**Kick-off: wheeled surveying robot for building sites**

Our contractor's research institute needs a wheeled robot that carries a robotic total station to a set-up point, levels it and measures. Two people now spend much of each day moving tripods. We'll build about 20 a year for our own site trials.

**Instrument**
- It sits in a standard tribrach with a 5/8-11 UNC thread. Allow 10 kg.
- The telescope axis must reach at least 1.5 m, with at least 180 mm of height adjustment.
- On ground sloping up to 8 degrees, bring the seat to within 0.05 degree of level.

**Getting about**
- Drive straight through an 850 mm clear doorway. Length at most 1.1 m; height on the move at most 1.85 m.
- 1.5 m/s on level ground, by radio or satellite position.
- Drive and park on 10 degree ramps, wet or dry.
- Keep every wheel down with a 40 mm lump under one of them. Ground clearance at least 90 mm.
- Turn within a radius of 2 m, measured at the outermost wheel, without marking finished floors.
- Total mass at most 120 kg. Points for towing and lashing, 3 kN each.

**Power, weather, safety**
- 24 V, to suit our chargers. Four hours on a charge at a mean of 150 W.
- Rain and site dust: IP54 for the electronics.
- Emergency stop to ISO 13850, within reach from either side. It must work without software.

**Money and making**
Aim for 12,000 euros each in parts and labour, without the instrument. Our own fabrication shop builds it. There is no money for moulds or dies, and two fitters do all the assembly, so service must need only hand tools.

The designer's answer:

**What the site asks of the wheels**

I start with weight. Machines of this sort suggest 92 kg, but my pieces add up to nearer 105 kg with the instrument, so I size for 105. On a 10 degree ramp that pulls back with 105 × 9.81 × sin 10° = 179 N. On 330 mm tyres with two driven wheels this is 14.8 N m a wheel.

Skid steering would be the simplest layout. But turning on the spot drags all four tyres sideways: at a friction of 0.8 the moment is 0.8 × 1,030 N × 0.325 m = 268 N m, or about 35 N m at each of four driven wheels. It marks floors and needs four drive units, or chains between the wheels. Car steering needs two drives and one smaller steering motor, so the floor and the budget both choose it.

Each rear wheel gets a bought 400 W servo gear unit with a spring brake: 36 N m rated, 72 peak. At 540 degrees a second the tyre runs at 1.55 m/s. The brake's 1.3 N m through the 30:1 gear holds 39 N m.

I don't hang the wheel on the gear's 14 mm shaft. The tyre's middle is 62 mm from the gear's face; 258 N of wheel load, tripled for a pothole, gives 48 N m and 178 MPa before the keyway is counted. So a hollow C45 hub runs in two 6005 bearings and the shaft only turns it. The same hub and housing serve all four corners, so the lathe makes one family of 80.

**A narrow body between steered tyres**

The doorway sets a 640 mm track, 770 mm over the tyres. At full lock a front tyre swings in to about 183 mm from the centreline. A 400 mm wide chassis would be hit; a 290 mm one keeps about 38 mm. The battery, drives and steering therefore sit in line in a narrow steel frame, and the equipment box rides above the tyres.

The frame is mostly 1 to 4 mm laser-cut S235, folded where needed and welded. Steel welds easily and its weight is low down. Above it the sheet is 5052 aluminium, mostly 1.5 mm in the box, because weight up there costs stability. Moulded covers would look neater, but at 20 a year there is nothing to pay for a mould. Only the two stop-button guards are sintered PA12, which needs no tool.

With a rigid front axle, a 40 mm lump would leave a wheel hanging. I use one cranked beam of 40 × 40 × 3 tube on a central pin. It rocks 4.2 degrees before a rubber buffer meets it: 640 × sin 4.2° = 47 mm between the wheels. Its weakest section is at the steering posts' holes, 58 mm from the pivot. There 258 N × 262 mm on about 2,590 mm³ gives 26 MPa, or 78 MPa at three times the load. Four acetal pads 122 mm out take fore-and-aft blows off the pin.

**Steering that rides on the beam**

The steering motor stands on the beam, so rocking doesn't steer the wheels. Two crossed tie rods run from a forked crank and give 31.7 and 23.3 degrees at full lock. The outer tyre then runs at 650 / sin 23.3° + 82 + 65 = 1,790 mm. If both front tyres scrub at a friction of 0.8, they ask 0.8 × 515 N × 82 mm = 34 N m near straight ahead. The motor gives 28 rated and 56 peak, so that is a short-time load; the free front wheels normally roll round their kingpins and ask less. A 6001 bearing under the crank shares the rods' pull, so the gear shaft doesn't carry it as a cantilever.

**Raising the instrument without a wobble**

A bought lifting column would take a large bite of the budget. I build the lift from two 20 mm hardened rods, four flanged ball bushes and a stepper with a Tr12 × 3 screw. Carriage and head come to about 11 kg, so with the payload the screw lifts 21 × 9.81 = 206 N against 500 N rated. Its lead angle is about 5 degrees, so it holds without a brake at any friction above 0.09. Greased bronze on steel can come near that, so holding with the power off, and shaken, is to be tested; if it creeps, the motor needs a brake. Travel is 200 mm. Sprung acetal shoes press on the rods and take up the bushes' play.

For levelling, three jacks would need a third motor and driver. I use a universal joint and two pushrods 80 mm from its centre, each worked by a size 17 stepper with a 2 mm lead. Put the whole 10 kg at the telescope axis, 357 mm above the joint, and tilt it 10 degrees: 98 × 0.357 × sin 10° = 6.1 N m. A tension spring adds 58 N × 62 mm = 3.6 N m and, near level, keeps the joints bearing on one side. That is about 10 N m against 15 rated. One full step of a 200-step motor moves the seat 0.01 / 80 rad, or 0.007 degree.

The head's base, top and tilt plates are 8 mm 6061, laser-cut; only small holes, threads, countersinks and the seats of shafts and bearings are machined. A sewn bellows covers lift and tilt together. At full lift and full tilt its long side is about 446 mm, and it stretches to 480.

**Leads, water and stopping**

A 24 V, 30 Ah pack holds 720 Wh. It lies between the axles, strapped and end-stopped for 10 g jolts, and comes down on a hatch that hangs in keyholes until it is slid free. The drives slide out of the tail on a tray, with their leads in service loops. Motor leads run inside the rear axle tube. Two cables climb a fixed post in the column and loop across to the carriage; aerial leads cross the lid hinge in loops.

Gutters before and behind the column drain through the box walls, and foam seals the lid and rear cover. The wheel and steering motors are bought sealed with moulded leads.

A stop button sits on each shoulder. Two separate loops each remove drive torque, drop the contactor and set the brakes without the controller. A sprung key releases the brakes for pushing. The towing lugs are 6 mm plate along the line of pull: 3,000 / (2 × 9 × 6) = 28 MPa in shear at the eye's rim. Two are at the tail and two at the nose, as tail lugs alone would leave the front with no lashing point. The nose lugs end ahead of the tie rods' openings and stay about 52 mm clear of the tyres, whose fronts swing in only to about 203 mm at full lock. Behind them a straight pull must pass each opening in the 2 mm side plate. The beam's notch cuts off the strip below it, so I count only the two above, 21 and 38 mm high, with the side cover's window between them. Their middles are 75.5 mm apart and the eye is 109 mm below the upper one, so the lower strip takes 3,000 × 109 / 75.5 = 4,330 N: 4,330 / (2 × 21) = 103 MPa, under half of the steel's 235.

**Putting it together**

Weldments are coated first, with bolt seats masked. Hubs, drives and beam go in, then steering, battery, tray and panels. The shell, rails and box follow. The lift is built on its pedestal plate on the bench and lowered in, then the column goes over it. The head is assembled before the bellows is pulled over, and the platform ring closes it. Bearings, bushes and clinch nuts are pressed or glued in first; hand tools do the rest.

**Check against the brief**

- Tribrach: met, a 5/8-11 bolt draws it down.
- Payload 10 kg: met by the lift and levelling drives' ratings.
- Telescope axis: met, 1,503 to 1,703 mm, a travel of 200 mm.
- Levelling: range met, 10 degrees each way. Accuracy of 0.05 degree to be tested; the step is 0.007.
- Doorway: met, 770 mm with wheels straight. At full lock the tyres span about 855 mm, so it must enter straight.
- Length: met, 1,000 mm. The horn is foremost and the nose lugs end 1 mm behind it, so a flat wall meets them before the bumper pads, which end 28 mm behind the horn. The pads must come about 30 mm forward; the length allows it.
- Height on the move: met, 1,648 mm.
- Speed: met, 1.55 m/s on the level, and still 1.51 if the tyres flatten by 5 mm. Driving by radio and satellite position: to be tested.
- Ramps: drive torque met. Parking and braking on a wet ramp are missed: only the rear wheels brake, and facing downhill they need a friction of about 0.48, which is marginal. Backing up the ramp asks the same of the driven tyres, and front brakes don't help there: if the grip proves too low, the buyer must be asked whether climbing nose first is enough. The controller keeps to 0.5 m/s above 5 degrees. The front hubs need spring brakes too, on the same stop loops and release key, and inside the wheels, as the kingpin blocks leave no room behind the hubs. With all four tyres holding, a friction of tan 10° = 0.18 is enough to park; stopping takes more. Their torque must be worked out so that a hard stop doesn't pitch the robot forward.
- Lump: met, 47 mm. Clearance: met, 106 mm under the beam.
- Turning: met, 1.79 m. Floor marking to be tested.
- Mass: met at about 105 kg, to be weighed.
- Towing and lashing: the lugs are met at 28 MPa, two at each end. Their welds are to be tested, and so are the side plates round the tie rods' openings under a slanting pull.
- Supply: met, 24 V. Running time: 720 / 150 = 4.8 h by calculation, to be tested in the cold.
- IP54: missed as drawn. The 5 mm drains and open cable grommets let in the 1 mm wire that the 5 must keep out. Filtered drain plugs and sealing grommets must replace them, then dust and spray are to be tested.
- Emergency stop: there is a button on each side and it works without software, but ISO 13850 is missed on height. The buttons stand about 0.35 m above the floor, where the standard recommends at least 0.6 m, so a user must stoop. Both must move to the sides of the column, above 0.6 m, with their contacts kept clear of the carriage. Their seats on its round wall, and a sealed way for their leads past the lift, have still to be worked out.
- Volume and tooling: met, no mould or die for any made piece.
- Service with hand tools: met if a worn hub is changed whole; new wheel bearings need a press.
- Cost: not costed; parts and labour must be priced against the 12,000 euros before release. Two drives, shared hubs, the home-built lift and laser-cut sheet serve it.

Two more points concern overloads. The steering has no overload link, so a hard blow drives the gear back to its stops. This stays open: the blow's torque must be worked out against what the gear can bear, and a slipping crank hub added if it is more. And more than about 60 N m at each rear wheel would lift the front, so acceleration is limited to 1.5 m/s². A wheel breaking free of a kerb could still get 72, so each servo drive's own torque limit is set to 45 before the first run; a ramp start takes only 14.8 + 105 × 1.5 × 0.165 / 2 = 28 N m.

Not yet in the model that follows:
- Front brakes, raised stop buttons, filtered drain plugs, sealing grommets, and bumper pads further forward: its release waits for them all.

design.py (build123d, millimetres) builds the pieces and their assembly, and ends with product, the parts list, where each made piece names the folder of its shop programs. Its other words: bodies: what moves as one, the first standing still; joins: how the copies of a body hold; joints: a tree, each at 0 in the pose drawn; stops: copies that meet at the end of a range; loops: pins that close a linkage; couples: gears, screws, belts and cables; rolls: how it runs on the floor; springs: their two ends; cables: drawn only; order: each copy with the way it comes from, and how far; show: about six seconds of the product at work; along: threaded on before the wire is fixed; slings: cloth or cord fast to two bodies; yearly: how many are made in a year; spec: the ratings, loads, sizes and flows of such a product; drives: what moves each axis; tools: tool points with their payload; unit: two parts of one bought reducer or screw. Part 1 of 6:

FILE: design.py
"""Wheeled construction surveying robot: car-steered chassis, equipment box, lifting column, levelling head and total station."""
from functools import cache
from math import acos, asin, atan2, cos, degrees, hypot, radians, sin, sqrt, tan

from build123d import *


# Wheels
WHEELBASE, TRACK = 650, 640
TYRE_D, TYRE_W, TREAD_PITCHES, TREAD_DEPTH = 330, 130, 18, 3
RIM_D, RIM_W, RIM_FLANGE_D = 152, 90, 176  # 6 inch rim
AXLE_Z, FRONT_Y, REAR_Y = TYRE_D / 2, -WHEELBASE / 2, WHEELBASE / 2
SEAT_X = 268  # where the bearing housings seat
HOUSING_D, HOUSING_T, HOUSING_L, HOUSING_PCD, HOUSING_SPIGOT = 116, 10, 53, 94, 56
BEARING_BORE, BEARING_D, BEARING_W, OUTER_BEARING_Z = 25, 47, 12, 33  # 6005
SEAT_K7, JOURNAL_K5, BOND_GAP, SOFT_FIT = -0.005, 0.005, 0.03, 0.97  # bearing fits; glued seats are reamed over size, rubber sleeves are made under size
BEARING_SPACER_D, BEARING_SPACER_L, BEARING_FLOAT = 30, OUTER_BEARING_Z - BEARING_W, 0.1  # the spacer is longer than the housing's land, so no press load passes the balls
LIFT_BEARING, LEVEL_BEARING, CRANK_BEARING = (8, 22, 7), (5, 16, 5), (12, 28, 8)  # 608, 625 and 6001: bore, outside and width
JOURNAL_F6, STEADY_FLOAT = -0.016, 1.5  # the lead screws slide in their steady bearings, and their threads end short of them
KNUCKLE_SEAT_D, KNUCKLE_FLOOR = HOUSING_SPIGOT + 0.3, 3.5  # the seat has room to warp in welding
HUB_FACE, HUB_D, HUB_T, HUB_HOLLOW, HUB_GRIP, WHEEL_PCD, WHEEL_PILOT = 68, 76, 10, 20, 28, 58, 40
CLIP_GROOVE_D, CLIP_GROOVE_W = 23.9, 1.3  # DIN 471
GEAR_PILOT, GEAR_PCD, GEAR_SHAFT, GEAR_SHAFT_L, GEAR_COLLAR = 50, 70, 14, 35, 4.5  # size 60 planetary flange
GEAR_THREAD, GEAR_THREAD_L = 5, 12.5  # DIN 332-2 centre hole of a 14 mm shaft
KEY_W, KEY_L, KEY_Z, KEYWAY_R = 5, 25, 8, 9.3  # DIN 6885

# Frame
FRAME_X, FRAME_T, END_T, FRAME_Z0, FRAME_Z1, FRAME_LIP = 145, 2, 4, 150, 353, 35
INSIDE_X = FRAME_X - FRAME_T
NOSE_Y, NOSE_KNEE, NOSE_ANGLE, NOSE_SLOPE, PANEL_T = -480, 243, 15, 96, 2
TAIL_Y, TAIL_WINDOW = 452, (226, 174, 344)  # the window's width, sill and head
TOW_EYE, TOW_EYE_D, TOW_EYE_RIM, TOW_LUG_H, TOW_LUG_TOE = (470, 185), 20, 9, 60, 24  # for towing and lashing with 3 kN each
NOSE_EYE, NOSE_LUG_HEEL = (-490, 225), -426  # the nose lugs end ahead of the tie rods' openings
NOSE_SCREWS = [(-101, -88), (0, -88), (101, -88), (-123, -18), (123, -18)]
BROW_SCREWS, CHEEK_SCREWS = [(x, 343) for x in (-138, -124, 124, 138)], [(-137, 324), (137, 324)]
PORT_COVER, PORT_AT, PORT_PITCH = (22, 20), (0, 265), (15, 13)
SIDE_COVER, SIDE_COVER_AT, SIDE_COVER_PITCH = (120, 64), (-405, 292), (102, 46)
PORT_D, SIDE_WINDOW = 10, (80, 46)  # the openings under these covers
PAD_X, PAD_Y, PAD_W, PAD_L, PAD_T, PAD_PITCH = 128, -64, 29, 66, 10, 44
PAD_HOLES, PAD_SINK = [(0, -PAD_PITCH / 2), (0, PAD_PITCH / 2)], (9, 4)
TAIL_SCREWS = [(x, z) for x in (-128, 128) for z in (168, 252, 335)]
AXLE_TUBE, AXLE_WALL, FLANGE_T, STAY_T = 110, 2.5, 8, 2.5
AXLE_END = SEAT_X - HOUSING_T - FLANGE_T
AXLE_TOP = AXLE_Z + AXLE_TUBE / 2
CROSS_TUBE, CROSS_WALL, FLOOR_T, DRAIN_D = 20, 2, 1.5, 5
AXLE_WAY, AXLE_WAY_Z, AXLE_DRAINS = 50, 185, [(x, 0) for x in (-220, 0, 220)]  # the motors' leads enter the tube above the floor
FLOOR_TOP = FRAME_Z0 + FLOOR_T
BATTERY, BATTERY_Y, BATTERY_PLUG, STRAP_X, STRAP_FOOT = (180, 290, 110), -44, (70, 125), 104, 22
STRAP_Y, BATTERY_Z = 85, FRAME_Z0 + PANEL_T
STRAP_YS = (BATTERY_Y - STRAP_Y, BATTERY_Y + STRAP_Y)
END_STOP_W, END_STOP_H, END_STOP_GAP, END_PAD = 120, 28, 2, (110, 3, 20)  # a stop at each end of the battery holds it against 10 g
STRAP_W, STRAP_H, STRAP_PAD_T = 30, BATTERY[2] + 4, 6  # the foam is squeezed by a third
HATCH_SLIDE, KEYHOLE_D, HATCH_SCREW_X = 10, 13, 128  # with its screws slackened the hatch hangs on them; slid back, it comes down with the battery, 2 mm clear of the floor plate
HATCH_WAY, HATCH_WAY_Y, HATCH_LAP = (230, BATTERY[1] + 2 * (END_STOP_GAP + PANEL_T) + HATCH_SLIDE + 4), BATTERY_Y + HATCH_SLIDE / 2, 26
HATCH_SCREWS = [(x, BATTERY_Y + y) for x in (-HATCH_SCREW_X, HATCH_SCREW_X) for y in (-90, 90)]
HATCH_LOCKS = [(x, BATTERY_Y) for x in (-HATCH_SCREW_X, HATCH_SCREW_X)]  # two screws in round holes keep the hatch from sliding out of its keyholes
GUARD_T, WALL_Y, WALL_WAY, WALL_WAY_D, PLUG_D = 1, HATCH_WAY_Y - HATCH_WAY[1] / 2, (112, 322), 25, 20
DRIVE_TRAY_Z, DRIVE_TRAY_YS, DRIVE_TRAY_X, TRAY_T, TRAY_BAR, EAR_T = 225, (140, 432), 95, 4, (12, 6), 4
SERVO_DRIVE, SERVO_DRIVE_AT, CHOPPER_AT = (120, 30, 75), [(x, 296) for x in (-88, -52, -16)], (22, 296)  # the brake chopper has a drive's case
CONTACTOR, CONTACTOR_AT, FUSE_BOX, FUSE_BOX_AT = (50, 45, 50), (74, 296), (117, 30, 28), [(0, 420), (0, 386)]  # the fuses lie just behind the rear panel
VEHICLE_BOARD, VEHICLE_BOARD_AT, BOARD_T, BOARD_INSET, BOARD_SPACER = (150, 84), (0, 174), 1.6, 5, 11
VEHICLE_PLUGS = {"supply": (56, 34), "release": (38, 34), "contactor": (16, 34), "drives": (-18, 34), "rail": (-56, 34), "right stop": (56, -34), "right brake": (40, -34),
                 "left brake": (28, -34), "horn": (13, -34), "beacon": (-13, -34), "box": (-34, -34), "left stop": (-56, -34)}
STOP_WAY_Z, HORN_WAY = 298, (20, 337)  # cable holes
LOOP_Y, LOOP_TOP, LOOP_LOW, LOOP_END = -100, 338, 282, 118  # the tray's leads lie in a loop over the battery and pay out as it is drawn
MAIN_SWITCH_AT, CHARGE_AT, RELEASE_AT, RELEASE_DEPTH = (85, 312), (-95, 326), (-95, 286), 45
RELEASE_NOTCH = (3.2, 12.95)  # IEC 60947-5-1 panel hole: the notch's width and reach

# Front axle
BEAM_Z, BEAM_TUBE, BEAM_WALL, BEAM_KNEE, BEAM_END, BEAM_END_Z = 126, 40, 3, 140, 200, 163
BEAM_VENTS, BOSS_D = [(-90, 0), (90, 0)], 25
BEAM_ANGLE = degrees(atan2(BEAM_END_Z - BEAM_Z, BEAM_END - BEAM_KNEE))
PIN_D, PIN_L, PIN_THREAD, LUG_T, BOSS_L, BUSH_D = 16, 60, 12, 10, 47.6, 18  # ISO 7379 shoulder screw
PIN_TAIL, PIN_NECK, PIN_HEAD = 18, (9.57, 4), (24, 10)  # ISO 7379
LUG_GAP = PIN_L - LUG_T
PIVOT_BOSS_L = 46.8  # it floats between the welded hangers, and the thrust pads guide the beam
HANGER_BOSS_D, HANGER_BOSS_L, HANGER_SPIGOT, PIN_SEAT = 28, 23, 24, 3  # the centre pin's shoulder enters this boss, and all 14 mm of its thread
KINGPIN_X, ARM_OUT, ARM_L = 238, 12, 73
HANGER_TOP, BRACKET_T, BUFFER_X, BUFFER_D, BUFFER_H, BUFFER_STUD, ROCK = 175, 6, 102.5, 40, 20, 23, 4.2  # a buffer takes a hanging wheel before the beam meets its notch
THRUST_PADS, THRUST_PAD_D, THRUST_SPIGOT, THRUST_GAP = [(-122, 3), (122, 3)], 24, 10, 0.3  # they take a blow on one wheel off the pivot
ARM_TOP = BEAM_END_Z + LUG_GAP / 2 + LUG_T
ROD_SHIM, ROD_BALL_W, ROD_NECK, TIE_ROD_D = 5, 14, 29, 14
ROD_Z = ARM_TOP + ROD_SHIM + ROD_BALL_W / 2
# Ackermann steering: the rods cross to the far arms of a forked crank, one over it and one under it; at full lock the wheels stand at 31.7 and 23.3 degrees
CRANK_R, CRANK_FORK, CRANK_W, CRANK_HUB, CRANK_T, CRANK_SPACER, CRANK_WASHER_T = 85, 30, 28, 32, 8, 8, 2
CRANK_REACH, CRANK_SPREAD = CRANK_R * cos(radians(CRANK_FORK)), CRANK_R * sin(radians(CRANK_FORK))
ROD_STEP = (CRANK_T + ROD_BALL_W) / 2 + CRANK_SPACER
TIE_ROD_L = hypot(KINGPIN_X + ARM_OUT + CRANK_SPREAD, CRANK_REACH - ARM_L, ROD_STEP)
CRANK_Z, STEER_FACE, STEER_POSTS = ROD_Z - CRANK_T / 2, 244, [(-58, 0), (58, 0)]
CRANK_COLLAR, CRANK_SPIGOT_L = (22, 3), 2.5  # a journal under the crank runs in a bearing of its own, level with the lower tie rod
CRANK_BEARING_Z, CRANK_PLATE_T, CRANK_FLOAT = CRANK_Z - CRANK_COLLAR[1] - CRANK_BEARING[2], 10, 0.5
CRANK_PLATE_Z = CRANK_Z - CRANK_COLLAR[1] - CRANK_PLATE_T
STEER_SPACER_L = STEER_FACE - BRACKET_T - CRANK_BEARING_Z - CRANK_BEARING[2]
CHIN_WAY = (-CRANK_SPREAD, FRONT_Y - CRANK_REACH)
STEER, INNER_LOCK, OUTER_LOCK, LOCK_R, LOCK_HEAD = 27, 33, 24.5, 28, 16  # each knuckle meets a screw's head just beyond full lock

# Deck, shell and rails
DECK_T, DECK_X, DECK_SCREW_YS, DECK_WINDOW = 6, 136, (-290, 310), (216, 204)
SHELL_X, SHELL_T, SHELL_Y0, SHELL_Y1 = 139, 2, -486, 470
SHELL_Z = FRAME_Z1 + DECK_T + SHELL_T
SHOULDER_EDGE = [(SHELL_Y0, 24), (-250, 61), (-152, 44), (70, 46), (100, 86), (213, 86), (235, 105), (445, 97), (SHELL_Y1, 68)]
STOP_Y, STOP_DOWN, STOP_GUARD_D, STOP_GUARD_H, STOP_GASKET_GAP = 135, 48, 56, 46, 2
STOP_D, STOP_BARREL, STOP_RISE, STOP_DEPTH, STOP_NUT_H, STOP_NUT_Z = 16, 9.5, 27, 28, 4, -6  # a 16 mm button with its contact blocks
STOP_FLOOR, STOP_FLOOR_T, STOP_HOLE_D, STOP_FOOT_D, STOP_PCD, STOP_GASKET_T = 16, 3, 30, 48, 42, 3  # it stands on the guard's raised floor, so that its contacts end outside the frame
RAIL, RAIL_WALL, RAIL_X, SILL, RAIL_Y0, RAIL_Y1 = 25, 2, 125, 20, -464, 440
RAIL_SPACER_D, LOCK_WASHER = 14, (13.5, 6.5, 2.5)  # the box's bolts clamp bare metal, through spacers inside the rails
BARE_D = 20  # seats of screws and nuts that are masked from the coat
HORN_D, HORN_T, HORN_Z, HORN_STUD_Z = 85, 22, 365, 336

# Box
BOX_X, BOX_T, BOX_Y0, BOX_Y1, BOX_CHAMFER, BOX_FRONT_TOP = 166, 1.5, -485, 460, 22, 520
FRONT_T, LID_END_T = 3, 5  # they carry the hinges
BOX_Z = SHELL_Z + RAIL
BOX_FLOOR = BOX_Z + BOX_T
SONAR_AT, CAMERA_AT = [(-133, 419), (133, 419)], (0, 440)
HINGE_X, HINGE_Y, HINGE_Z, HINGE_W, HINGE_LUG = 121, -493, 514, 34, 7
LID_SLOPE, LID_OPEN, LID_X, LID_CHAMFER, LID_TOP, LID_LIP, LID_Y0, LID_Y1, LID_WALL_TOP = 5.7, 100, 170, 19, 26, -19, BOX_Y0 + LID_END_T - HINGE_Y, 372, 5
CROWN_X = LID_X - LID_CHAMFER
CATCH_X, CATCH_Y, CATCH_W, STRIKE_T, MAGNET_H, MAGNET_SPACER_L, CATCH_SCREW_Z, CATCH_SCREW_X = 136, 335, 30, 1.5, 11.5, 22, 520, 8
LID_TAB, LID_TAB_YS = 20, (296, 366)  # the lid is lifted by a tab on its right lip
GUTTER_Y, GUTTER_W, GUTTER_Z = 155, 24, 547  # a gutter before and one behind the pedestal drain through the walls
CREST_X, CREST_Z, CROSS_SEAL, LID_SEAL_Y = 149, 570, (10, 5), 353  # the gutters' lips and the back wall press a third of the way into foam under the lid and the cover
CREST_FOOT = CREST_Z - BOX_X + CREST_X
SEAL_SQUEEZE, SIDE_SEAL_L = 2, LID_SEAL_Y - CROSS_SEAL[0] / 2 - LID_Y0 - 1
WALL_SEAL, WALL_SEAL_GAP, COVER_GAP, COVER_EAVES = 3, 2, 4, 10
BEACON_Y, BEACON_SCREW_X, GNSS_Y, STEM_L, WHIP_AT = 58, 27, 160, 38, [(8, 345), (38, 345)]
LID_CABLE_AT, STEM_D, STEM_NECK_D, STEM_NECK_L = (-12, 198), 20, 12.6, 4
LID_LOOP_W, LID_LOOP_Z, LID_LOOP_YS = 120, 508, (17, 22)  # the lid's cables hang in two rows of loops close behind the hinge
STEM_RING, WHIP_RING, RING_SQUEEZE, BEACON_GASKET_T, BEACON_GAP = (10, 2), (8, 1.5), 0.75, 1.5, 1.2  # seals under all that stands on the lid
COVER_X, COVER_TOP, COVER_LIP, COVER_SCREW_YS, COVER_SCREW_Z = BOX_X + BOX_T + 0.2, 575, 528, (230, 425), 539
TRAY, TRAY_YS, MOUNT_H = 210, (-325, 345), 15
TRAY_MOUNTS = [(x, y) for x in (-95, 95) for y in (-96, 96)]
BIG_CASE, BIG_CASE_AT, SMALL_CASE, SMALL_CASE_AT, EAR = (150, 110, 48), (0, -42), (76, 60, 28), [(-53, 52), (53, 52)], 6
TRAY_Z = BOX_FLOOR + MOUNT_H
BOX_WAY, BOX_WAY_D, BOX_DRAINS = (-60, 130), 40, [(0, -450), (0, 440)]

# Pedestal and column
COLUMN_Y, PEDESTAL_X, PEDESTAL_Y, PEDESTAL_Z, PEDESTAL_T = 35, 168, 157, 590, 10
PEDESTAL_UNDER = PEDESTAL_Z - PEDESTAL_T
WALL_TOP = PEDESTAL_UNDER - WALL_SEAL_GAP
BULKHEAD_T, BULKHEAD_Y, BULKHEAD_BOLT_Y = 3, 151, 178
CORNER_SCREWS, SIDE_BAR_W, SIDE_BAR_H, SIDE_BAR_L, SIDE_SCREW_Y, SIDE_WASHER = [(x, y) for y in (-133, 133) for x in (-152, 152)], 12, 25, 226, 100, (18, 6.4, 1.6)
SIDE_BAR_X, SIDE_BAR_Z = BOX_X - BOX_T - SIDE_BAR_W / 2, PEDESTAL_UNDER - SIDE_BAR_H / 2
BOX_BOLTS = [(x, y) for y in (-430, 410, COLUMN_Y - BULKHEAD_BOLT_Y, COLUMN_Y + BULKHEAD_BOLT_Y) for x in (-RAIL_X, RAIL_X)]
COLUMN_D, COLUMN_T, COLUMN_TOP, RING_D, FOOT_RING_T, RING_PCD = 268, 1.5, 962, 300, 4, 286
TOP_RING_BORE, TOP_RING_T, TOP_RING_PCD, PLATE_T = 232, 6, 246, 8
MAST_HOLE_D, MAST_WASHER_T = 7, 1.2  # the mast plate takes its place from the guide rods before it is screwed down
MAST_TOP = COLUMN_TOP + PLATE_T
BELLOWS_D, BELLOWS_ROOT, BELLOWS_FOLDS, BELLOWS_T, CLAMP_T, CLAMP_BORE, CLAMP_PCD = 300, 262, 11, 1, 5, 272, 290
BELLOWS_FOLD_ROOT = 244  # the folds are deep enough for full lift with full tilt

# Lift
LIFT, LIFT_LEAD, LIFT_SCREW_D, LIFT_MOTOR_PITCH, LIFT_NUT_PCD = 200, 3, 12, 47.14, 28  # NEMA 23, Tr12 x 3
GUIDE_D, GUIDES, BALL_BUSH_D, BALL_BUSH_PCD, BALL_BUSH_FLANGE = 20, [(60, 60), (-60, -60)], 32, 43, 8
GUIDE_SEAT, LIFT_STOP_L, CARRIAGE_D, POST_D, CARRIAGE_POST_L = 5, 6, 228, 20, 128
CARRIAGE_Z = PEDESTAL_Z + LIFT_STOP_L + BALL_BUSH_FLANGE
CARRIAGE_POSTS = [(22, 60), (-22, -60), (55, 0), (-55, 0)]
PLUNGER_D, PLUNGER_L, PLUNGER_NOSE = 12, 28, 1  # plungers in the first two posts press shoes on the rods with 43 N and take the play out of the bushes up to 3.6 N m of twist
SHOE_D, SHOE_PLAY, SHOE_SEAT, SHOE_SADDLE = 14, 0.15, 10, 1.5
PLUNGER_X = CARRIAGE_POSTS[0][0] + POST_D / 2 - SHOE_SEAT
SHOE_L = GUIDES[0][0] - GUIDE_D / 2 - PLUNGER_X - PLUNGER_NOSE
LIFT_POSTS, LIFT_POST_L = [(88, 25), (25, 88), (10, -90), (-90, 10)], 230
COLUMN_WAY, CABLE_POST_AT, CABLE_POST_L, LIFT_SWITCH_AT, TIE_Z = (111, -36), (88, -36), 265, (-88, -18), 870
CARRIAGE_UPPER_Z = CARRIAGE_Z + PLATE_T + CARRIAGE_POST_L

# Levelling head
HEAD_D, HEAD_Z, SPACER_L = 232, CARRIAGE_UPPER_Z + PLATE_T + LIFT_POST_L, 92
HEAD_UPPER_Z = HEAD_Z + PLATE_T + SPACER_L
LIFT_THREAD, LEVEL_THREAD = MAST_TOP - LIFT_BEARING[2] - STEADY_FLOAT - PEDESTAL_UNDER, SPACER_L + 2 * PLATE_T - LEVEL_BEARING[2] - STEADY_FLOAT
HEAD_POSTS = [(45, 45), (-60, -60), (45, -80), (-80, 45)]
TILT, LEVER, SLIDER_SIDE, SCREW_R, SHAFT_R, SWITCH_R = 10, 80, -21, 70, 98, 48
LEVEL_LEAD, LEVEL_MOTOR_PITCH, LEVEL_NUT_PCD, SHAFT_D, SHAFT_SEAT = 2, 31, 16, 10, 3  # NEMA 17, Tr8 x 2
SLIDER_Z, SLIDER_W, SLIDER_T, SLIDER_TRAVEL, SLIDER_BUSH_L = HEAD_Z + PLATE_T + SPACER_L / 2, 25, 26, 14.5, 55  # the pushrod acts 23 mm from the screw: 4.4 N m on the long bush at the rated torque
SLIDER_BUSH_D, SLIDER_NUT_D, SLIDER_NUT_HOLES = 19, 10.4, [(SCREW_R, -LEVEL_NUT_PCD / 2), (SCREW_R, LEVEL_NUT_PCD / 2)]
GIMBAL_Z, YOKE_H, YOKE_W, YOKE_BASE, YOKE_IN, YOKE_OUT, YOKE_SCREW = 1146, 26, 30, 10, 34, 42, 22  # the fork is deep enough for the cross's arms to swing past its round corners
GIMBAL_BEARING, GIMBAL_FLANGE, GIMBAL_PRESS = (10, 22, 6), (25, 1.5), -0.015  # F6900: bore, outside and width; its flange; its seat is N7
CROSS_HALF, CROSS_T, CROSS_SEAT, CROSS_THREAD, GIMBAL_SHIM, PIN_COLLAR = 33.5, 18, (8, 8), 20, 0.5, (13, 2)  # the shims are chosen for 150 N of preload across each pair of bearings
GIMBAL_FACE = YOKE_OUT + GIMBAL_FLANGE[1]
PILLAR_D, PILLAR_BORE, PILLAR_L = 58, 25, GIMBAL_Z - YOKE_H - HEAD_UPPER_Z - PLATE_T
PUSHROD_L, PUSHROD_D, PUSHROD_NECK, SMALL_BALL_W, BALL_SPACER = GIMBAL_Z - SLIDER_Z, 10, 22, 9, 4
PUSHROD_WAYS = [(24, 16, (LEVER, 0)), (16, 24, (0, LEVER))]
LUG, LUG_SCREW = (30, 15, YOKE_H + 10), 10
LUG_SIDE = -(SMALL_BALL_W / 2 + BALL_SPACER + LUG[1] / 2)
LEVEL_BOARD, LEVEL_BOARD_R, HEAD_WAY, CAP_WAY, CAP_WAY_D = (90, 64), 66, (26, -62), (52, 80), 12
LEVEL_PLUGS = {"roll motor": (39, 11), "pitch motor": (-39, 11), "supply": (39, -10), "tilt sensor": (-39, -10), "roll switch": (22, 26), "pitch switch": (-22, 26)}
TILT_SENSOR, TILT_SENSOR_AT = (50, 36, 20), (-10, -72)
TILT_PLATE_D, TILT_PLATE_Z, TILT_WAY, PLATFORM_BORE = 212, GIMBAL_Z + YOKE_H, (52, -46), 176
BIAS_AT, BIAS_D, BIAS_WIRE, BIAS_COILS, BIAS_FREE, ANCHOR_EYE = (62, 62), 18, 2, 36, 102, 10
BIAS_Z = HEAD_Z + PLATE_T + ANCHOR_EYE
BIAS_L = TILT_PLATE_Z - ANCHOR_EYE - BIAS_Z
PLATFORM_D, PLATFORM_T, PLATFORM_Z = 304, 10, TILT_PLATE_Z + PLATE_T
CAP_D, CAP_FOOT_D, CAP_FOOT_H, CAP_H, CAP_BORE, CAP_TOP_T, CAP_PCD = 215, 222, 8, 65, 209, 8, 194
CAP_RING, CAP_RING_DEPTH, BONDED_T, STUD_SEAL_T, STUD_HOLE = (210, 2), 1.5, 1, 1.5, 16.5  # O-ring and bonded seals
CLOCK_PIN, TRIBRACH_FLANK, CLOCK_PIN_ALONG = (6, 16), 52.5, 35  # two pins at the tribrach's rear flanks clock it
CAP_Z = PLATFORM_Z + PLATFORM_T
SEAT_Z = CAP_Z + CAP_H
UNC, UNC_PITCH = 15.875, 2.309  # 5/8-11 UNC survey thread

# Total station
TRUNNION, TRIBRACH_H, STANDARD_IN, STANDARD_SEAM, STANDARD_TOP, DISPLAY_TILT = 248, 41, 41, 70, 300, 20
DATA_SOCKET = (CAP_WAY[0], 42, 33)

CLEAR = {2.5: 2.9, 3: 3.4, 4: 4.5, 5: 5.5, 6: 6.6, 8: 9}
PITCH = {2.5: 0.45, 3: 0.5, 4: 0.7, 5: 0.8, 6: 1, 8: 1.25, 10: 1.5, 12: 1.75}
TAP_DEPTH, LEAD_IN = {5: 13, 6: 17, 8: 17, 10: 23}, 0.4
CUT, KEEP = Mode.SUBTRACT, Mode.INTERSECT
CENTRE = [(0, 0)]
UP, DOWN, LEFT, RIGHT, FORE, AFT = (0, 0, 1), (0, 0, -1), (-1, 0, 0), (1, 0, 0), (0, -1, 0), (0, 1, 0)

NOSE = Plane((0, NOSE_Y, NOSE_KNEE), x_dir=RIGHT, z_dir=(0, -cos(radians(NOSE_ANGLE)), -sin(radians(NOSE_ANGLE))))
SHOULDER = Plane((-SHELL_X, 0, SHELL_Z), x_dir=AFT, z_dir=(-1, 0, 1))
DISPLAY = Plane((0, -110, 61), x_dir=RIGHT, z_dir=(0, -cos(radians(DISPLAY_TILT)), sin(radians(DISPLAY_TILT))))
LID = Pos(0, HINGE_Y, HINGE_Z) * Rot(LID_SLOPE, 0, 0)
LEVEL_BOARD_PLACE = Rot(0, 0, -45) * Pos(0, -LEVEL_BOARD_R)


# ---------------------------------------------------------------- Sketches and features

def circle_of(d, count, start=0):
    return [(d / 2 * cos(radians(start + 360 * k / count)), d / 2 * sin(radians(start + 360 * k / count))) for k in range(count)]


def corners_of(w, h):
    return [(x * w / 2, y * h / 2) for x in (-1, 1) for y in (-1, 1)]


def about(centres, points):
    return [(cx + x, cy + y) for cx, cy in centres for x, y in points]


def both_axes(*points):
    """Places of the roll drive, then those of the pitch drive, which is its mirror image in the diagonal."""
    return [*points, *[(y, x) for x, y in points]]


def mirrored(half):
    """A symmetric outline from its right half."""
    return [*half, *[(-p[0], *p[1:]) for p in reversed(half)]]


def outline(points):
    """A polygon; a third number at a corner is its radius."""
    with BuildSketch() as sketch:
        with BuildLine():
            Polyline(*[p[:2] for p in points], close=True)
        make_face()
        for x, y, r in [p for p in points if len(p) > 2]:
            fillet(sketch.vertices().sort_by_distance((x, y, 0))[0], r)
    return sketch.sketch


def discs(d, points=CENTRE):
    with BuildSketch() as sketch:
        with Locations(*points):
            Circle(d / 2)
    return sketch.sketch


def panes(w, h, r=0, points=CENTRE):
    with BuildSketch() as sketch:
        with Locations(*points):
            RectangleRounded(w, h, r) if r else Rectangle(w, h)
    return sketch.sketch


def slot(a, b, w):
    with BuildSketch() as sketch:
        SlotCenterPoint(((a[0] + b[0]) / 2, (a[1] + b[1]) / 2), b, w)
    return sketch.sketch


def hexagon(across):
    with BuildSketch() as sketch:
        RegularPolygon(across / 2, 6, major_radius=False)
    return sketch.sketch


def folded(face, t, r):
    """Section of a bent sheet: one face as a polyline, thickness t to its left, inside radius r."""
    spots = [Vector(*p) for p in face]
    ways = [(b - a).normalized() for a, b in zip(spots, spots[1:])]
    near, far = [], []
    for spot, before, after in zip(spots, [ways[0], *ways], [*ways, ways[-1]]):
        other = spot + Vector(-before.Y - after.Y, before.X + after.X) * (t / (1 + before.dot(after)))
        turn = before.cross(after).Z
        radii = ((), ()) if abs(turn) < 1e-6 else ((r + t,), (r,)) if turn > 0 else ((r,), (r + t,))
        near.append((spot.X, spot.Y, *radii[0]))
        far.append((other.X, other.Y, *radii[1]))
    return outline(near + far[::-1])


def prism(sketch, axis, a, b, mode=Mode.ADD):
    """Extrudes a sketch from a to b along "x" (drawn in y, z), "y" (x, z), "z" (x, y) or a plane's normal."""
    low, high = sorted((a, b))
    plane = axis.offset(low) if isinstance(axis, Plane) else {"x": Plane.YZ.offset(low), "y": Plane.XZ.offset(-high), "z": Plane.XY.offset(low)}[axis]
    extrude((plane.location * sketch).faces(), high - low, dir=plane.z_dir, mode=mode)


def holes(d, points, axis, a, b):
    prism(discs(d, points), axis, a, b, CUT)


def turned(profile, mode=Mode.ADD, at=Pos()):
    """Revolves a profile of (radius, z) about z."""
    revolve((at * Plane.XZ.location * outline(profile)).faces(), Axis.Z.located(at), mode=mode)


def countersinks(d, points, z):
    """For ISO 10642 heads, flush with the face at z."""
    for x, y in points:
        turned([(0, z), (1.12 * d, z), (0, z - 1.12 * d)], CUT, Pos(x, y))


def seats(d, points, z0, z1, both=False, at=Pos()):
    """Reamed holes with a lead-in at the top, or at both ends."""
    foot = [(d / 2 + LEAD_IN, z0), (d / 2, z0 + LEAD_IN)] if both else [(d / 2, z0)]
    for x, y in points:
        turned([(0, z0), *foot, (d / 2, z1 - LEAD_IN), (d / 2 + LEAD_IN, z1), (0, z1)], CUT, at * Pos(x, y))


def blind_hole(d, at):
    """A tapped hole down from z = 0 of at; the tap drill runs on for three pitches and ends in its point."""
    depth = TAP_DEPTH[d]
    core, floor = (d - PITCH[d]) / 2, -depth - 3 * PITCH[d]
    turned([(0, 0), (d / 2, 0), (d / 2, -depth), (core, -depth), (core, floor), (0, floor - 0.6 * core)], CUT, at)


def sleeve(d, bore, length, edge=0):
    with BuildPart() as part:
        prism(discs(d), "z", 0, length)
        if edge:
            chamfer(part.edges().filter_by(GeomType.CIRCLE), edge)
        holes(bore, CENTRE, "z", 0, length)
    return part.part


def stud_bar(d, length, thread, both=True):
    """A round bar with chamfered ends, tapped in its lower end or in both."""
    with BuildPart() as part:
        prism(discs(d), "z", 0, length)
        chamfer(part.edges().filter_by(GeomType.CIRCLE), 0.5)
        blind_hole(thread, Rot(180, 0, 0))
        if both:
            blind_hole(thread, Pos(0, 0, length))
    return part.part


def square_tube(size, wall, half):
    with BuildPart() as part:
        prism(panes(size, size, 2 * wall), "x", -half, half)
        prism(panes(size - 2 * wall, size - 2 * wall, wall), "x", -half, half, CUT)
    return part.part


def ears_of(size):
    """Screw holes of a bought case."""
    return corners_of(size[0] + 2 * EAR, size[1] - 40) if size[1] > 80 else [(-size[0] / 2 - EAR, 0), (size[0] / 2 + EAR, 0)]


def board_holes(size):
    """At the corners, and halfway along the sides of a long board."""
    w, h = (side - 2 * BOARD_INSET for side in size)
    return corners_of(w, h) + ([(0, -h / 2), (0, h / 2)] if w > 120 else [])


DRIVE_TRAY_SCREWS = [(x, y) for y in DRIVE_TRAY_YS for x in (-DRIVE_TRAY_X, DRIVE_TRAY_X)]
DRIVE_CASE_SCREWS = [*[p for size, places in ((SERVO_DRIVE, [*SERVO_DRIVE_AT, CHOPPER_AT]), (CONTACTOR, [CONTACTOR_AT])) for p in about(places, [(y, x) for x, y in ears_of(size)])], *about(FUSE_BOX_AT, ears_of(FUSE_BOX))]
VEHICLE_BOARD_SCREWS = about([VEHICLE_BOARD_AT], board_holes(VEHICLE_BOARD))
LEVEL_BOARD_SCREWS = [tuple((LEVEL_BOARD_PLACE * Pos(x, y)).position)[:2] for x, y in board_holes(LEVEL_BOARD)]
CASE_SCREWS = about([BIG_CASE_AT], ears_of(BIG_CASE)) + about(SMALL_CASE_AT, ears_of(SMALL_CASE))
STRAP_SCREWS = [(x, y) for y in STRAP_YS for x in (-STRAP_X, STRAP_X)]
DECK_SCREWS = [(x, y) for y in DECK_SCREW_YS for x in (-RAIL_X, RAIL_X)]
FRAME_NUTS = BOX_BOLTS + DECK_SCREWS
CATCHES, CATCH_HOLES = [(-CATCH_X, CATCH_Y), (CATCH_X, CATCH_Y)], [(-CATCH_SCREW_X, CATCH_SCREW_Z), (CATCH_SCREW_X, CATCH_SCREW_Z)]
CATCH_SCREWS = about([(x, 0) for x, _ in CATCHES], CATCH_HOLES)
PORT_SCREWS, SIDE_COVER_SCREWS = about([PORT_AT], corners_of(*PORT_PITCH)), about([SIDE_COVER_AT], corners_of(*SIDE_COVER_PITCH))
STOP_SCREWS = circle_of(STOP_PCD, 3, 90)
PAD_SCREWS = about([(-PAD_X, PAD_Y), (PAD_X, PAD_Y)], PAD_HOLES)
FIXED_LEAF_HOLES, MOVING_LEAF_HOLES = [(-9, -10), (9, -10)], [(-10, 16), (10, 16)]
FIXED_LEAF_SCREWS = about([(-HINGE_X, HINGE_Z), (HINGE_X, HINGE_Z)], FIXED_LEAF_HOLES)
MOVING_LEAF_SCREWS = about([(-HINGE_X, 0), (HINGE_X, 0)], MOVING_LEAF_HOLES)
BEACON_SCREWS = [(-BEACON_SCREW_X, BEACON_Y), (BEACON_SCREW_X, BEACON_Y)]
BALL_BUSH_SCREWS = about(GUIDES, circle_of(BALL_BUSH_PCD, 4))
LEVEL_SCREWS_AT, SHAFTS_AT, LEVEL_SWITCHES_AT = (both_axes((r, SLIDER_SIDE)) for r in (SCREW_R, SHAFT_R, SWITCH_R))
LEVEL_MOTOR_SCREWS = about(LEVEL_SCREWS_AT, corners_of(LEVEL_MOTOR_PITCH, LEVEL_MOTOR_PITCH))
LEVEL_NUT_SCREWS = both_axes(*about([(0, SLIDER_SIDE)], SLIDER_NUT_HOLES))
LUG_SCREWS = both_axes((LEVER - LUG_SCREW, LUG_SIDE), (LEVER + LUG_SCREW, LUG_SIDE))
TILT_SENSOR_SCREWS = about([TILT_SENSOR_AT], ears_of(TILT_SENSOR))
CLAMP_SCREWS = circle_of(CLAMP_PCD, 6)
PLATFORM_SCREWS, CAP_SCREWS = circle_of(CAP_PCD, 4, 20), circle_of(CAP_PCD, 4, 45)
YOKE_SCREWS = [(-YOKE_SCREW, 0), (YOKE_SCREW, 0)]
CLOCK_PIN_AT = Vector(TRIBRACH_FLANK + CLOCK_PIN[0] / 2 + 0.1, CLOCK_PIN_ALONG).rotate(Axis.Z, 30)
CLOCK_PINS = mirrored([(CLOCK_PIN_AT.X, CLOCK_PIN_AT.Y)])


# ---------------------------------------------------------------- Frame: most of its sheet pieces share the robot's origin

def nose_face(back, top):
    """The nose's knee in (y, z), set back from the front plate's face."""
    foot = NOSE.from_local_coords((0, -NOSE_SLOPE, -back))
    return [(NOSE_Y + back, top), (NOSE_Y + back, NOSE_KNEE + back * tan(radians(NOSE_ANGLE / 2))), (foot.Y, foot.Z)]


def make_right_side_plate():
    top, knee, foot = nose_face(PANEL_T + END_T, FRAME_Z1)
    with BuildPart() as part:
        prism(folded([(FRAME_X, FRAME_Z0), (FRAME_X, FRAME_Z1), (FRAME_X - FRAME_LIP, FRAME_Z1)], FRAME_T, FRAME_T), "y", top[0], TAIL_Y - END_T)
        chin = knee[0] + (knee[1] - FRAME_Z0) * tan(radians(NOSE_ANGLE))
        prism(outline([knee, (chin, FRAME_Z0), (knee[0], FRAME_Z0)]), "x", INSIDE_X, FRAME_X, CUT)
        prism(panes(LUG_GAP, 2 * (HANGER_TOP - 1 - FRAME_Z0), 4, [(FRONT_Y, FRAME_Z0)]), "x", INSIDE_X, FRAME_X, CUT)  # the beam rocks in this notch
        prism(panes(58, 76, 10, [(FRONT_Y - ARM_L + 5, ROD_Z)]), "x", INSIDE_X, FRAME_X, CUT)  # tie rod
        prism(panes(AXLE_TUBE, AXLE_TUBE, 2 * AXLE_WALL, [(REAR_Y, AXLE_Z)]), "x", INSIDE_X, FRAME_X, CUT)
        prism(panes(*SIDE_WINDOW, 10, [SIDE_COVER_AT]), "x", INSIDE_X, FRAME_X, CUT)
        holes(5.4, SIDE_COVER_SCREWS, "x", INSIDE_X, FRAME_X)  # M4 clinch nuts
        holes(20, [(STOP_Y, STOP_WAY_Z)], "x", INSIDE_X, FRAME_X)  # stop button's cable
        holes(8.7, FRAME_NUTS[1::2], "z", FRAME_Z1 - FRAME_T, FRAME_Z1)  # M6 clinch nuts
    return part.part


def make_left_side_plate():
    return mirror(make_right_side_plate(), Plane.YZ)


def under_shell():
    """The room below the shell's sloping shoulders, in (x, z)."""
    return outline(mirrored([(SHELL_X + 20, 0), (SHELL_X + 20, SHELL_Z - 24), (SHELL_X - 4, SHELL_Z)]))


def make_nose_plate():
    with BuildPart() as part:
        prism(folded(nose_face(PANEL_T, FRAME_Z1), END_T, END_T), "x", -FRAME_X, FRAME_X)
        prism(under_shell(), "y", NOSE_Y, FRONT_Y, KEEP)
        prism(panes(210, 88, 10, [(0, 301)]), "y", NOSE_Y, NOSE_Y + 6, CUT)
        prism(panes(200, 48, 10, [(0, -48)]), NOSE, -6, 0, CUT)
        holes(4, NOSE_SCREWS + PAD_SCREWS, NOSE, -6, 0)
        holes(4, BROW_SCREWS, "y", NOSE_Y, NOSE_Y + 6)
        holes(3, CHEEK_SCREWS, "y", NOSE_Y, NOSE_Y + 6)
    return part.part


def make_front_plate():
    through = ("y", NOSE_Y, NOSE_Y + PANEL_T)
    with BuildPart() as part:
        prism(folded(nose_face(0, FRAME_Z1 + 4), PANEL_T, 2 * END_T), "x", -FRAME_X - 2, FRAME_X + 2)
        prism(under_shell(), "y", NOSE_Y, FRONT_Y, KEEP)
        for side in (-1, 1):
            prism(slot((side * 29, 307), (side * 76, 327), 5), *through, CUT)  # vents in the shape of an X
            prism(slot((side * 29, 285), (side * 76, 266), 5), *through, CUT)
            holes(4, [(side * 86, 330), (side * 86, 263)], *through)
            prism(panes(20, 34, 6, [(side * (FRAME_X + 2), 298)]), *through, CUT)
            prism(panes(5, TOW_LUG_H + 4, 0, [(side * (FRAME_X + 2), NOSE_EYE[1])]), "y", NOSE_Y, NOSE_Y + 30, CUT)  # nose lug
        for x, z in BROW_SCREWS:
            prism(slot((x, z - 4), (x, z + 6), CLEAR[4]), *through, CUT)
        holes(CLEAR[3], CHEEK_SCREWS, *through)
        holes(PORT_D, [PORT_AT], *through)
        holes(2.5, PORT_SCREWS, *through)
        holes(CLEAR[6], [(0, HORN_STUD_Z)], *through)
        holes(10, [HORN_WAY], *through)  # behind the horn
        holes(CLEAR[4], NOSE_SCREWS + PAD_SCREWS, NOSE, -3, 0)
    return part.part


def cover_plate(size, pitch, screw):
    with BuildPart() as part:
        prism(panes(*size, screw), "z", 0, PANEL_T)
        holes(CLEAR[screw], corners_of(*pitch), "z", 0, PANEL_T)
    return part.part


def make_port_cover():
    return cover_plate(PORT_COVER, PORT_PITCH, 2.5)


def make_side_cover():
    return cover_plate(SIDE_COVER, SIDE_COVER_PITCH, 4)


def make_bumper_pad():
    with BuildPart() as part:
        prism(panes(PAD_W, PAD_L, 4), "z", 0, PAD_T)
        holes(CLEAR[4], PAD_HOLES, "z", 0, PAD_T)
        holes(PAD_SINK[0], PAD_HOLES, "z", PAD_T - PAD_SINK[1], PAD_T)
    return part.part


def make_tail_plate():
    through, (wide, sill, head) = ("y", TAIL_Y - END_T, TAIL_Y), TAIL_WINDOW
    with BuildPart() as part:
        prism(panes(2 * FRAME_X, FRAME_Z1 - FRAME_Z0, 4, [(0, (FRAME_Z0 + FRAME_Z1) / 2)]), *through)
        prism(panes(wide, head - sill, 10, [(0, (sill + head) / 2)]), *through, CUT)
        holes(4, TAIL_SCREWS, *through)
    return part.part


def make_tow_lug():
    """It lies along the pull, on a side plate, from the axle tube back past the tail plate's edge."""
    toe, root, tip = REAR_Y + AXLE_TUBE / 2 - TOW_EYE[0], TAIL_Y - TOW_EYE[0], TOW_EYE_D / 2 + TOW_EYE_RIM
    half = [(toe, TOW_LUG_TOE / 2), (root, TOW_LUG_H / 2, 10), (tip, 16, 15)]
    with BuildPart() as part:
        prism(outline([*half, *[(p[0], -p[1], *p[2:]) for p in reversed(half)]]), "z", 0, BRACKET_T)
        holes(TOW_EYE_D, CENTRE, "z", 0, BRACKET_T)
    return part.part


def make_nose_lug():
    """It lies along the pull, on a side plate, between the nose and the tie rod's opening."""
    heel, root, tip = NOSE_LUG_HEEL - NOSE_EYE[0], NOSE_Y + 8 - NOSE_EYE[0], -TOW_EYE_D / 2 - TOW_EYE_RIM
    half = [(heel, TOW_LUG_H / 2), (root, TOW_LUG_H / 2, 10), (tip, 16, 15)]
    with BuildPart() as part:
        prism(outline([*half, *[(p[0], -p[1], *p[2:]) for p in reversed(half)]]), "z", 0, BRACKET_T)
        holes(TOW_EYE_D, CENTRE, "z", 0, BRACKET_T)
    return part.part


def make_rear_panel():
    through = ("y", TAIL_Y, TAIL_Y + PANEL_T)
    with BuildPart() as part:
        prism(panes(2 * INSIDE_X, FRAME_Z1 - FRAME_Z0, 6, [(0, (FRAME_Z0 + FRAME_Z1) / 2)]), *through)
        holes(CLEAR[4], TAIL_SCREWS, *through)
        holes(22.3, [MAIN_SWITCH_AT, RELEASE_AT], *through)
        prism(panes(*RELEASE_NOTCH, 0, about([RELEASE_AT], [(0, RELEASE_NOTCH[1] / 2)])), *through, CUT)
        holes(20.3, [CHARGE_AT], *through)
    return part.part


def make_floor_plate():
    through = ("z", FRAME_Z0, FLOOR_TOP)
    with BuildPart() as part:
        prism(outline(mirrored([(INSIDE_X, FRONT_Y + LUG_GAP / 2 + BRACKET_T), (INSIDE_X, REAR_Y - AXLE_TUBE / 2)])), *through)
        prism(panes(*HATCH_WAY, 2, [(0, HATCH_WAY_Y)]), *through, CUT)
        holes(8.7, HATCH_SCREWS + HATCH_LOCKS, *through)  # M6 clinch nuts
        holes(DRAIN_D, [(x, y) for x in (-120, 120) for y in (-230, 220)], *through)
    return part.part


def make_tail_floor():
    front, back = REAR_Y + AXLE_TUBE / 2, TAIL_Y - END_T
    with BuildPart() as part:
        prism(outline(mirrored([(INSIDE_X, front), (INSIDE_X, back)])), "z", FRAME_Z0, FRAME_Z0 + GUARD_T)
        holes(DRAIN_D, [(0, (front + back) / 2)], "z", FRAME_Z0, FRAME_Z0 + GUARD_T)
    return part.part


def make_chin_plate():
    _, knee, _ = nose_face(PANEL_T + END_T, FRAME_Z1)
    with BuildPart() as part:
        prism(outline(mirrored([(INSIDE_X, knee[0] + (knee[1] - FRAME_Z0) * tan(radians(NOSE_ANGLE))), (INSIDE_X, FRONT_Y - LUG_GAP / 2 - BRACKET_T)])), "z", FRAME_Z0, FRAME_Z0 + GUARD_T)
        holes(PLUG_D, [CHIN_WAY], "z", FRAME_Z0, FRAME_Z0 + GUARD_T)  # the lower crank pin goes in here
    return part.part


def make_splash_wall():
    lip, tongue = FRAME_Z1 - FRAME_T, DECK_WINDOW[0] / 2 - 1
    with BuildPart() as part:
        prism(outline(mirrored([(INSIDE_X, FLOOR_TOP), (INSIDE_X, lip, FRAME_T), (tongue, lip), (tongue, FRAME_Z1 + DECK_T - 0.5)])), "y", WALL_Y - GUARD_T, WALL_Y)
        holes(WALL_WAY_D, [WALL_WAY], "y", WALL_Y - GUARD_T, WALL_Y)
    return part.part


def make_battery_hatch():
    through = ("z", FRAME_Z0 - PANEL_T, FRAME_Z0)
    with BuildPart() as part:
        prism(panes(HATCH_WAY[0] + 2 * HATCH_LAP, HATCH_WAY[1] + HATCH_LAP, 8, [(0, HATCH_WAY_Y)]), *through)
        for x, y in HATCH_SCREWS:
            prism(slot((x, y), (x, y - HATCH_SLIDE), CLEAR[6]), *through, CUT)
            holes(KEYHOLE_D, [(x, y - HATCH_SLIDE)], *through)
        holes(CLEAR[6], HATCH_LOCKS, *through)
        holes(CLEAR[4], STRAP_SCREWS, *through)
    return part.part


def make_cross_tube():
    with BuildPart() as part:
        add(square_tube(CROSS_TUBE, CROSS_WALL, INSIDE_X))
        holes(4, CENTRE, "y", 0, CROSS_TUBE / 2)  # vent
    return part.part


def make_tray_bar():
    with BuildPart() as part:
        Box(2 * INSIDE_X, *TRAY_BAR)
        holes(4, [(-DRIVE_TRAY_X, 0), (DRIVE_TRAY_X, 0)], "z", -TRAY_BAR[1], TRAY_BAR[1])
    return part.part


def make_axle_tube():
    with BuildPart() as part:
        add(square_tube(AXLE_TUBE, AXLE_WALL, AXLE_END))
        holes(AXLE_WAY, [(0, AXLE_WAY_Z - AXLE_Z)], "y", -AXLE_TUBE / 2, 0)  # motor cables
        holes(DRAIN_D, AXLE_DRAINS, "z", -AXLE_TUBE / 2, 0)
    return part.part


def make_axle_flange():
    with BuildPart() as part:
        prism(panes(AXLE_TUBE, AXLE_TUBE, 2 * AXLE_WALL), "z", 0, FLANGE_T)
        prism(panes(76, 76, 12), "z", 0, FLANGE_T, CUT)
        holes(8, circle_of(HOUSING_PCD, 4), "z", 0, FLANGE_T)
    return part.part


def make_axle_stay():
    end = REAR_Y + AXLE_TUBE / 2 - 2 * AXLE_WALL
    with BuildPart() as part:
        prism(outline([(0, -20), (22, -10, 6), (70, end, 6), (0, end)]), "z", 0, STAY_T)
        prism(slot((19, 70), (33, 215), 10), "z", 0, STAY_T, CUT)
    return part.part


def hanger():
    (x, y), lobe = THRUST_PADS[1], THRUST_PAD_D / 2 + 3
    with BuildPart() as part:
        prism(outline(mirrored([(28, -20, 20), (x - 30, 6, 10), (x - lobe, y - lobe, 12), (x + lobe, y - lobe, 12), (INSIDE_X, FRAME_Z0 - BEAM_Z), (INSIDE_X, HANGER_TOP - BEAM_Z)])), "z", 0, BRACKET_T)
        for side in (-1, 1):
            prism(outline([(side * 22, -8, 6), (side * 112, 37, 4), (side * 22, 37, 6)]), "z", 0, BRACKET_T, CUT)
        seats(THRUST_SPIGOT, THRUST_PADS, 0, BRACKET_T)
    return part.part


def make_front_hanger():
    with BuildPart() as part:
        add(hanger())
        seats(PIN_D, CENTRE, 0, BRACKET_T)
    return part.part


def make_rear_hanger():
    with BuildPart() as part:
        add(hanger())
        holes(HANGER_SPIGOT + 0.2, CENTRE, "z", 0, BRACKET_T)
    return part.part


def make_hanger_boss():
    spigot, rim = HANGER_SPIGOT / 2, HANGER_BOSS_D / 2
    with BuildPart() as part:
        turned([(0, -HANGER_BOSS_L), (rim - 1, -HANGER_BOSS_L), (rim, 1 - HANGER_BOSS_L), (rim, -BRACKET_T), (spigot, -BRACKET_T), (spigot, -LEAD_IN), (spigot - LEAD_IN, 0), (0, 0)])
        seats(PIN_D, CENTRE, -PIN_SEAT, 0)
        holes(PIN_THREAD, CENTRE, "z", -HANGER_BOSS_L, 0)
    return part.part


def make_thrust_pad():
    spigot, rim, face = THRUST_SPIGOT / 2 + 0.03, THRUST_PAD_D / 2, (LUG_GAP - BEAM_TUBE) / 2 - THRUST_GAP
    with BuildPart() as part:
        turned([(0, -5), (spigot - 0.5, -5), (spigot, -4.5), (spigot, 0), (rim, 0), (rim, face - 1.5), (rim - 1.5, face), (0, face)])
    return part.part


def make_stop_plate():
    back, side = -BUFFER_D / 2 - 2, LUG_GAP / 2 + BRACKET_T + 1
    with BuildPart() as part:
        prism(outline([(back, -side, 5), (INSIDE_X - BUFFER_X, -side), (INSIDE_X - BUFFER_X, side), (back, side, 5)]), "z", 0, BRACKET_T)
        holes(8, CENTRE, "z", 0, BRACKET_T)
    return part.part


def make_battery_strap():
    half, high = BATTERY[0] / 2 + 0.5, STRAP_H
    with BuildPart() as part:
        prism(folded([(-half - STRAP_FOOT, 0), (-half, 0), (-half, high), (half, high), (half, 0), (half + STRAP_FOOT, 0)], PANEL_T, PANEL_T), "y", -STRAP_W / 2, STRAP_W / 2)
        holes(5.4, [(-STRAP_X, 0), (STRAP_X, 0)], "z", 0, PANEL_T)  # M4 clinch nuts
    return part.part

def make_battery_stop():
    """The battery stands on its foot, whose ears lie under a strap's feet."""
    toe, heel, ear = STRAP_Y - STRAP_W / 2, BATTERY[1] / 2 + END_STOP_GAP + PANEL_T, BATTERY[0] / 2 + STRAP_FOOT
    with BuildPart() as part:
        prism(folded([(toe, 0), (heel, 0), (heel, END_STOP_H)], PANEL_T, PANEL_T), "x", -ear, ear)
        prism(outline(mirrored([(ear, toe, 3), (ear, toe + STRAP_W, 3), (END_STOP_W / 2, toe + STRAP_W, 15), (END_STOP_W / 2, heel)])), "z", 0, END_STOP_H, KEEP)
        holes(CLEAR[4], mirrored([(STRAP_X, STRAP_Y)]), "z", 0, PANEL_T)
    return part.part


def make_drive_tray():
    with BuildPart() as part:
        prism(panes(216, DRIVE_TRAY_YS[1] - DRIVE_TRAY_YS[0] + 24, 6, [(0, sum(DRIVE_TRAY_YS) / 2)]), "z", 0, TRAY_T)
        for x, y in DRIVE_TRAY_SCREWS[:2]:
            prism(slot((x, y), (x, y - 20), 6), "z", 0, TRAY_T, CUT)  # it slides in from the tail, under two studs
        holes(CLEAR[4], DRIVE_TRAY_SCREWS[2:], "z", 0, TRAY_T)
        holes(4, DRIVE_CASE_SCREWS, "z", 0, TRAY_T)
        holes(3, VEHICLE_BOARD_SCREWS, "z", 0, TRAY_T)
        prism(panes(124, 58, 10, [VEHICLE_BOARD_AT]), "z", 0, TRAY_T, CUT)
        prism(panes(96, 16, 6, FUSE_BOX_AT), "z", 0, TRAY_T, CUT)
    return part.part


# ---------------------------------------------------------------- Hubs, the same at all four wheels

def make_bearing_housing():
    seat, spigot, rim = (BEARING_D + SEAT_K7) / 2, HOUSING_SPIGOT / 2 - 0.02, HOUSING_D / 2
    land = OUTER_BEARING_Z - BEARING_FLOAT
    with BuildPart() as part:
        turned([(seat + 0.5, -4), (spigot - 0.5, -4), (spigot, -3.5), (spigot, 0), (rim - 0.5, 0), (rim, 0.5), (rim, HOUSING_T - 0.5), (rim - 0.5, HOUSING_T),
                (32, HOUSING_T), (29, HOUSING_T + 3), (29, HOUSING_L - 1), (28, HOUSING_L), (seat + 0.5, HOUSING_L), (seat, HOUSING_L - 1), (seat, land),
                (21, land), (21, BEARING_W), (seat, BEARING_W), (seat, -3)])
        holes(CLEAR[8], circle_of(HOUSING_PCD, 4), "z", 0, HOUSING_T)
    return part.part


def make_wheel_hub():
    seat, land, face, back, pilot, bore = (BEARING_BORE + JOURNAL_K5) / 2, OUTER_BEARING_Z + BEARING_W, HUB_FACE, HUB_FACE - HUB_T, WHEEL_PILOT / 2 - 0.05, GEAR_SHAFT / 2
    with BuildPart() as part:
        turned([(bore + 0.5, -5), (seat - 0.5, -5), (seat, -4), (seat, -CLIP_GROOVE_W), (CLIP_GROOVE_D / 2, -CLIP_GROOVE_W), (CLIP_GROOVE_D / 2, 0), (seat, 0), (seat, land), (14.5, land), (15, land + 1),  # DIN 471 groove
                (15, back - 1), (16, back), (HUB_D / 2 - 1, back), (HUB_D / 2, back + 1), (HUB_D / 2, face - 0.5), (HUB_D / 2 - 0.5, face), (pilot, face), (pilot, face + 4),
                (pilot - 1, face + 5), (HUB_HOLLOW / 2, face + 5), (HUB_HOLLOW / 2, HUB_GRIP), (bore, HUB_GRIP), (bore, -4.5)])
        prism(panes(KEYWAY_R, KEY_W, 0, [(KEYWAY_R / 2, 0)]), "z", -5, HUB_GRIP, CUT)
        holes(8, circle_of(WHEEL_PCD, 4, 45), "z", back, face)
    return part.part


def make_bearing_spacer():
    return sleeve(BEARING_SPACER_D, BEARING_BORE + 0.2, BEARING_SPACER_L, 0.3)
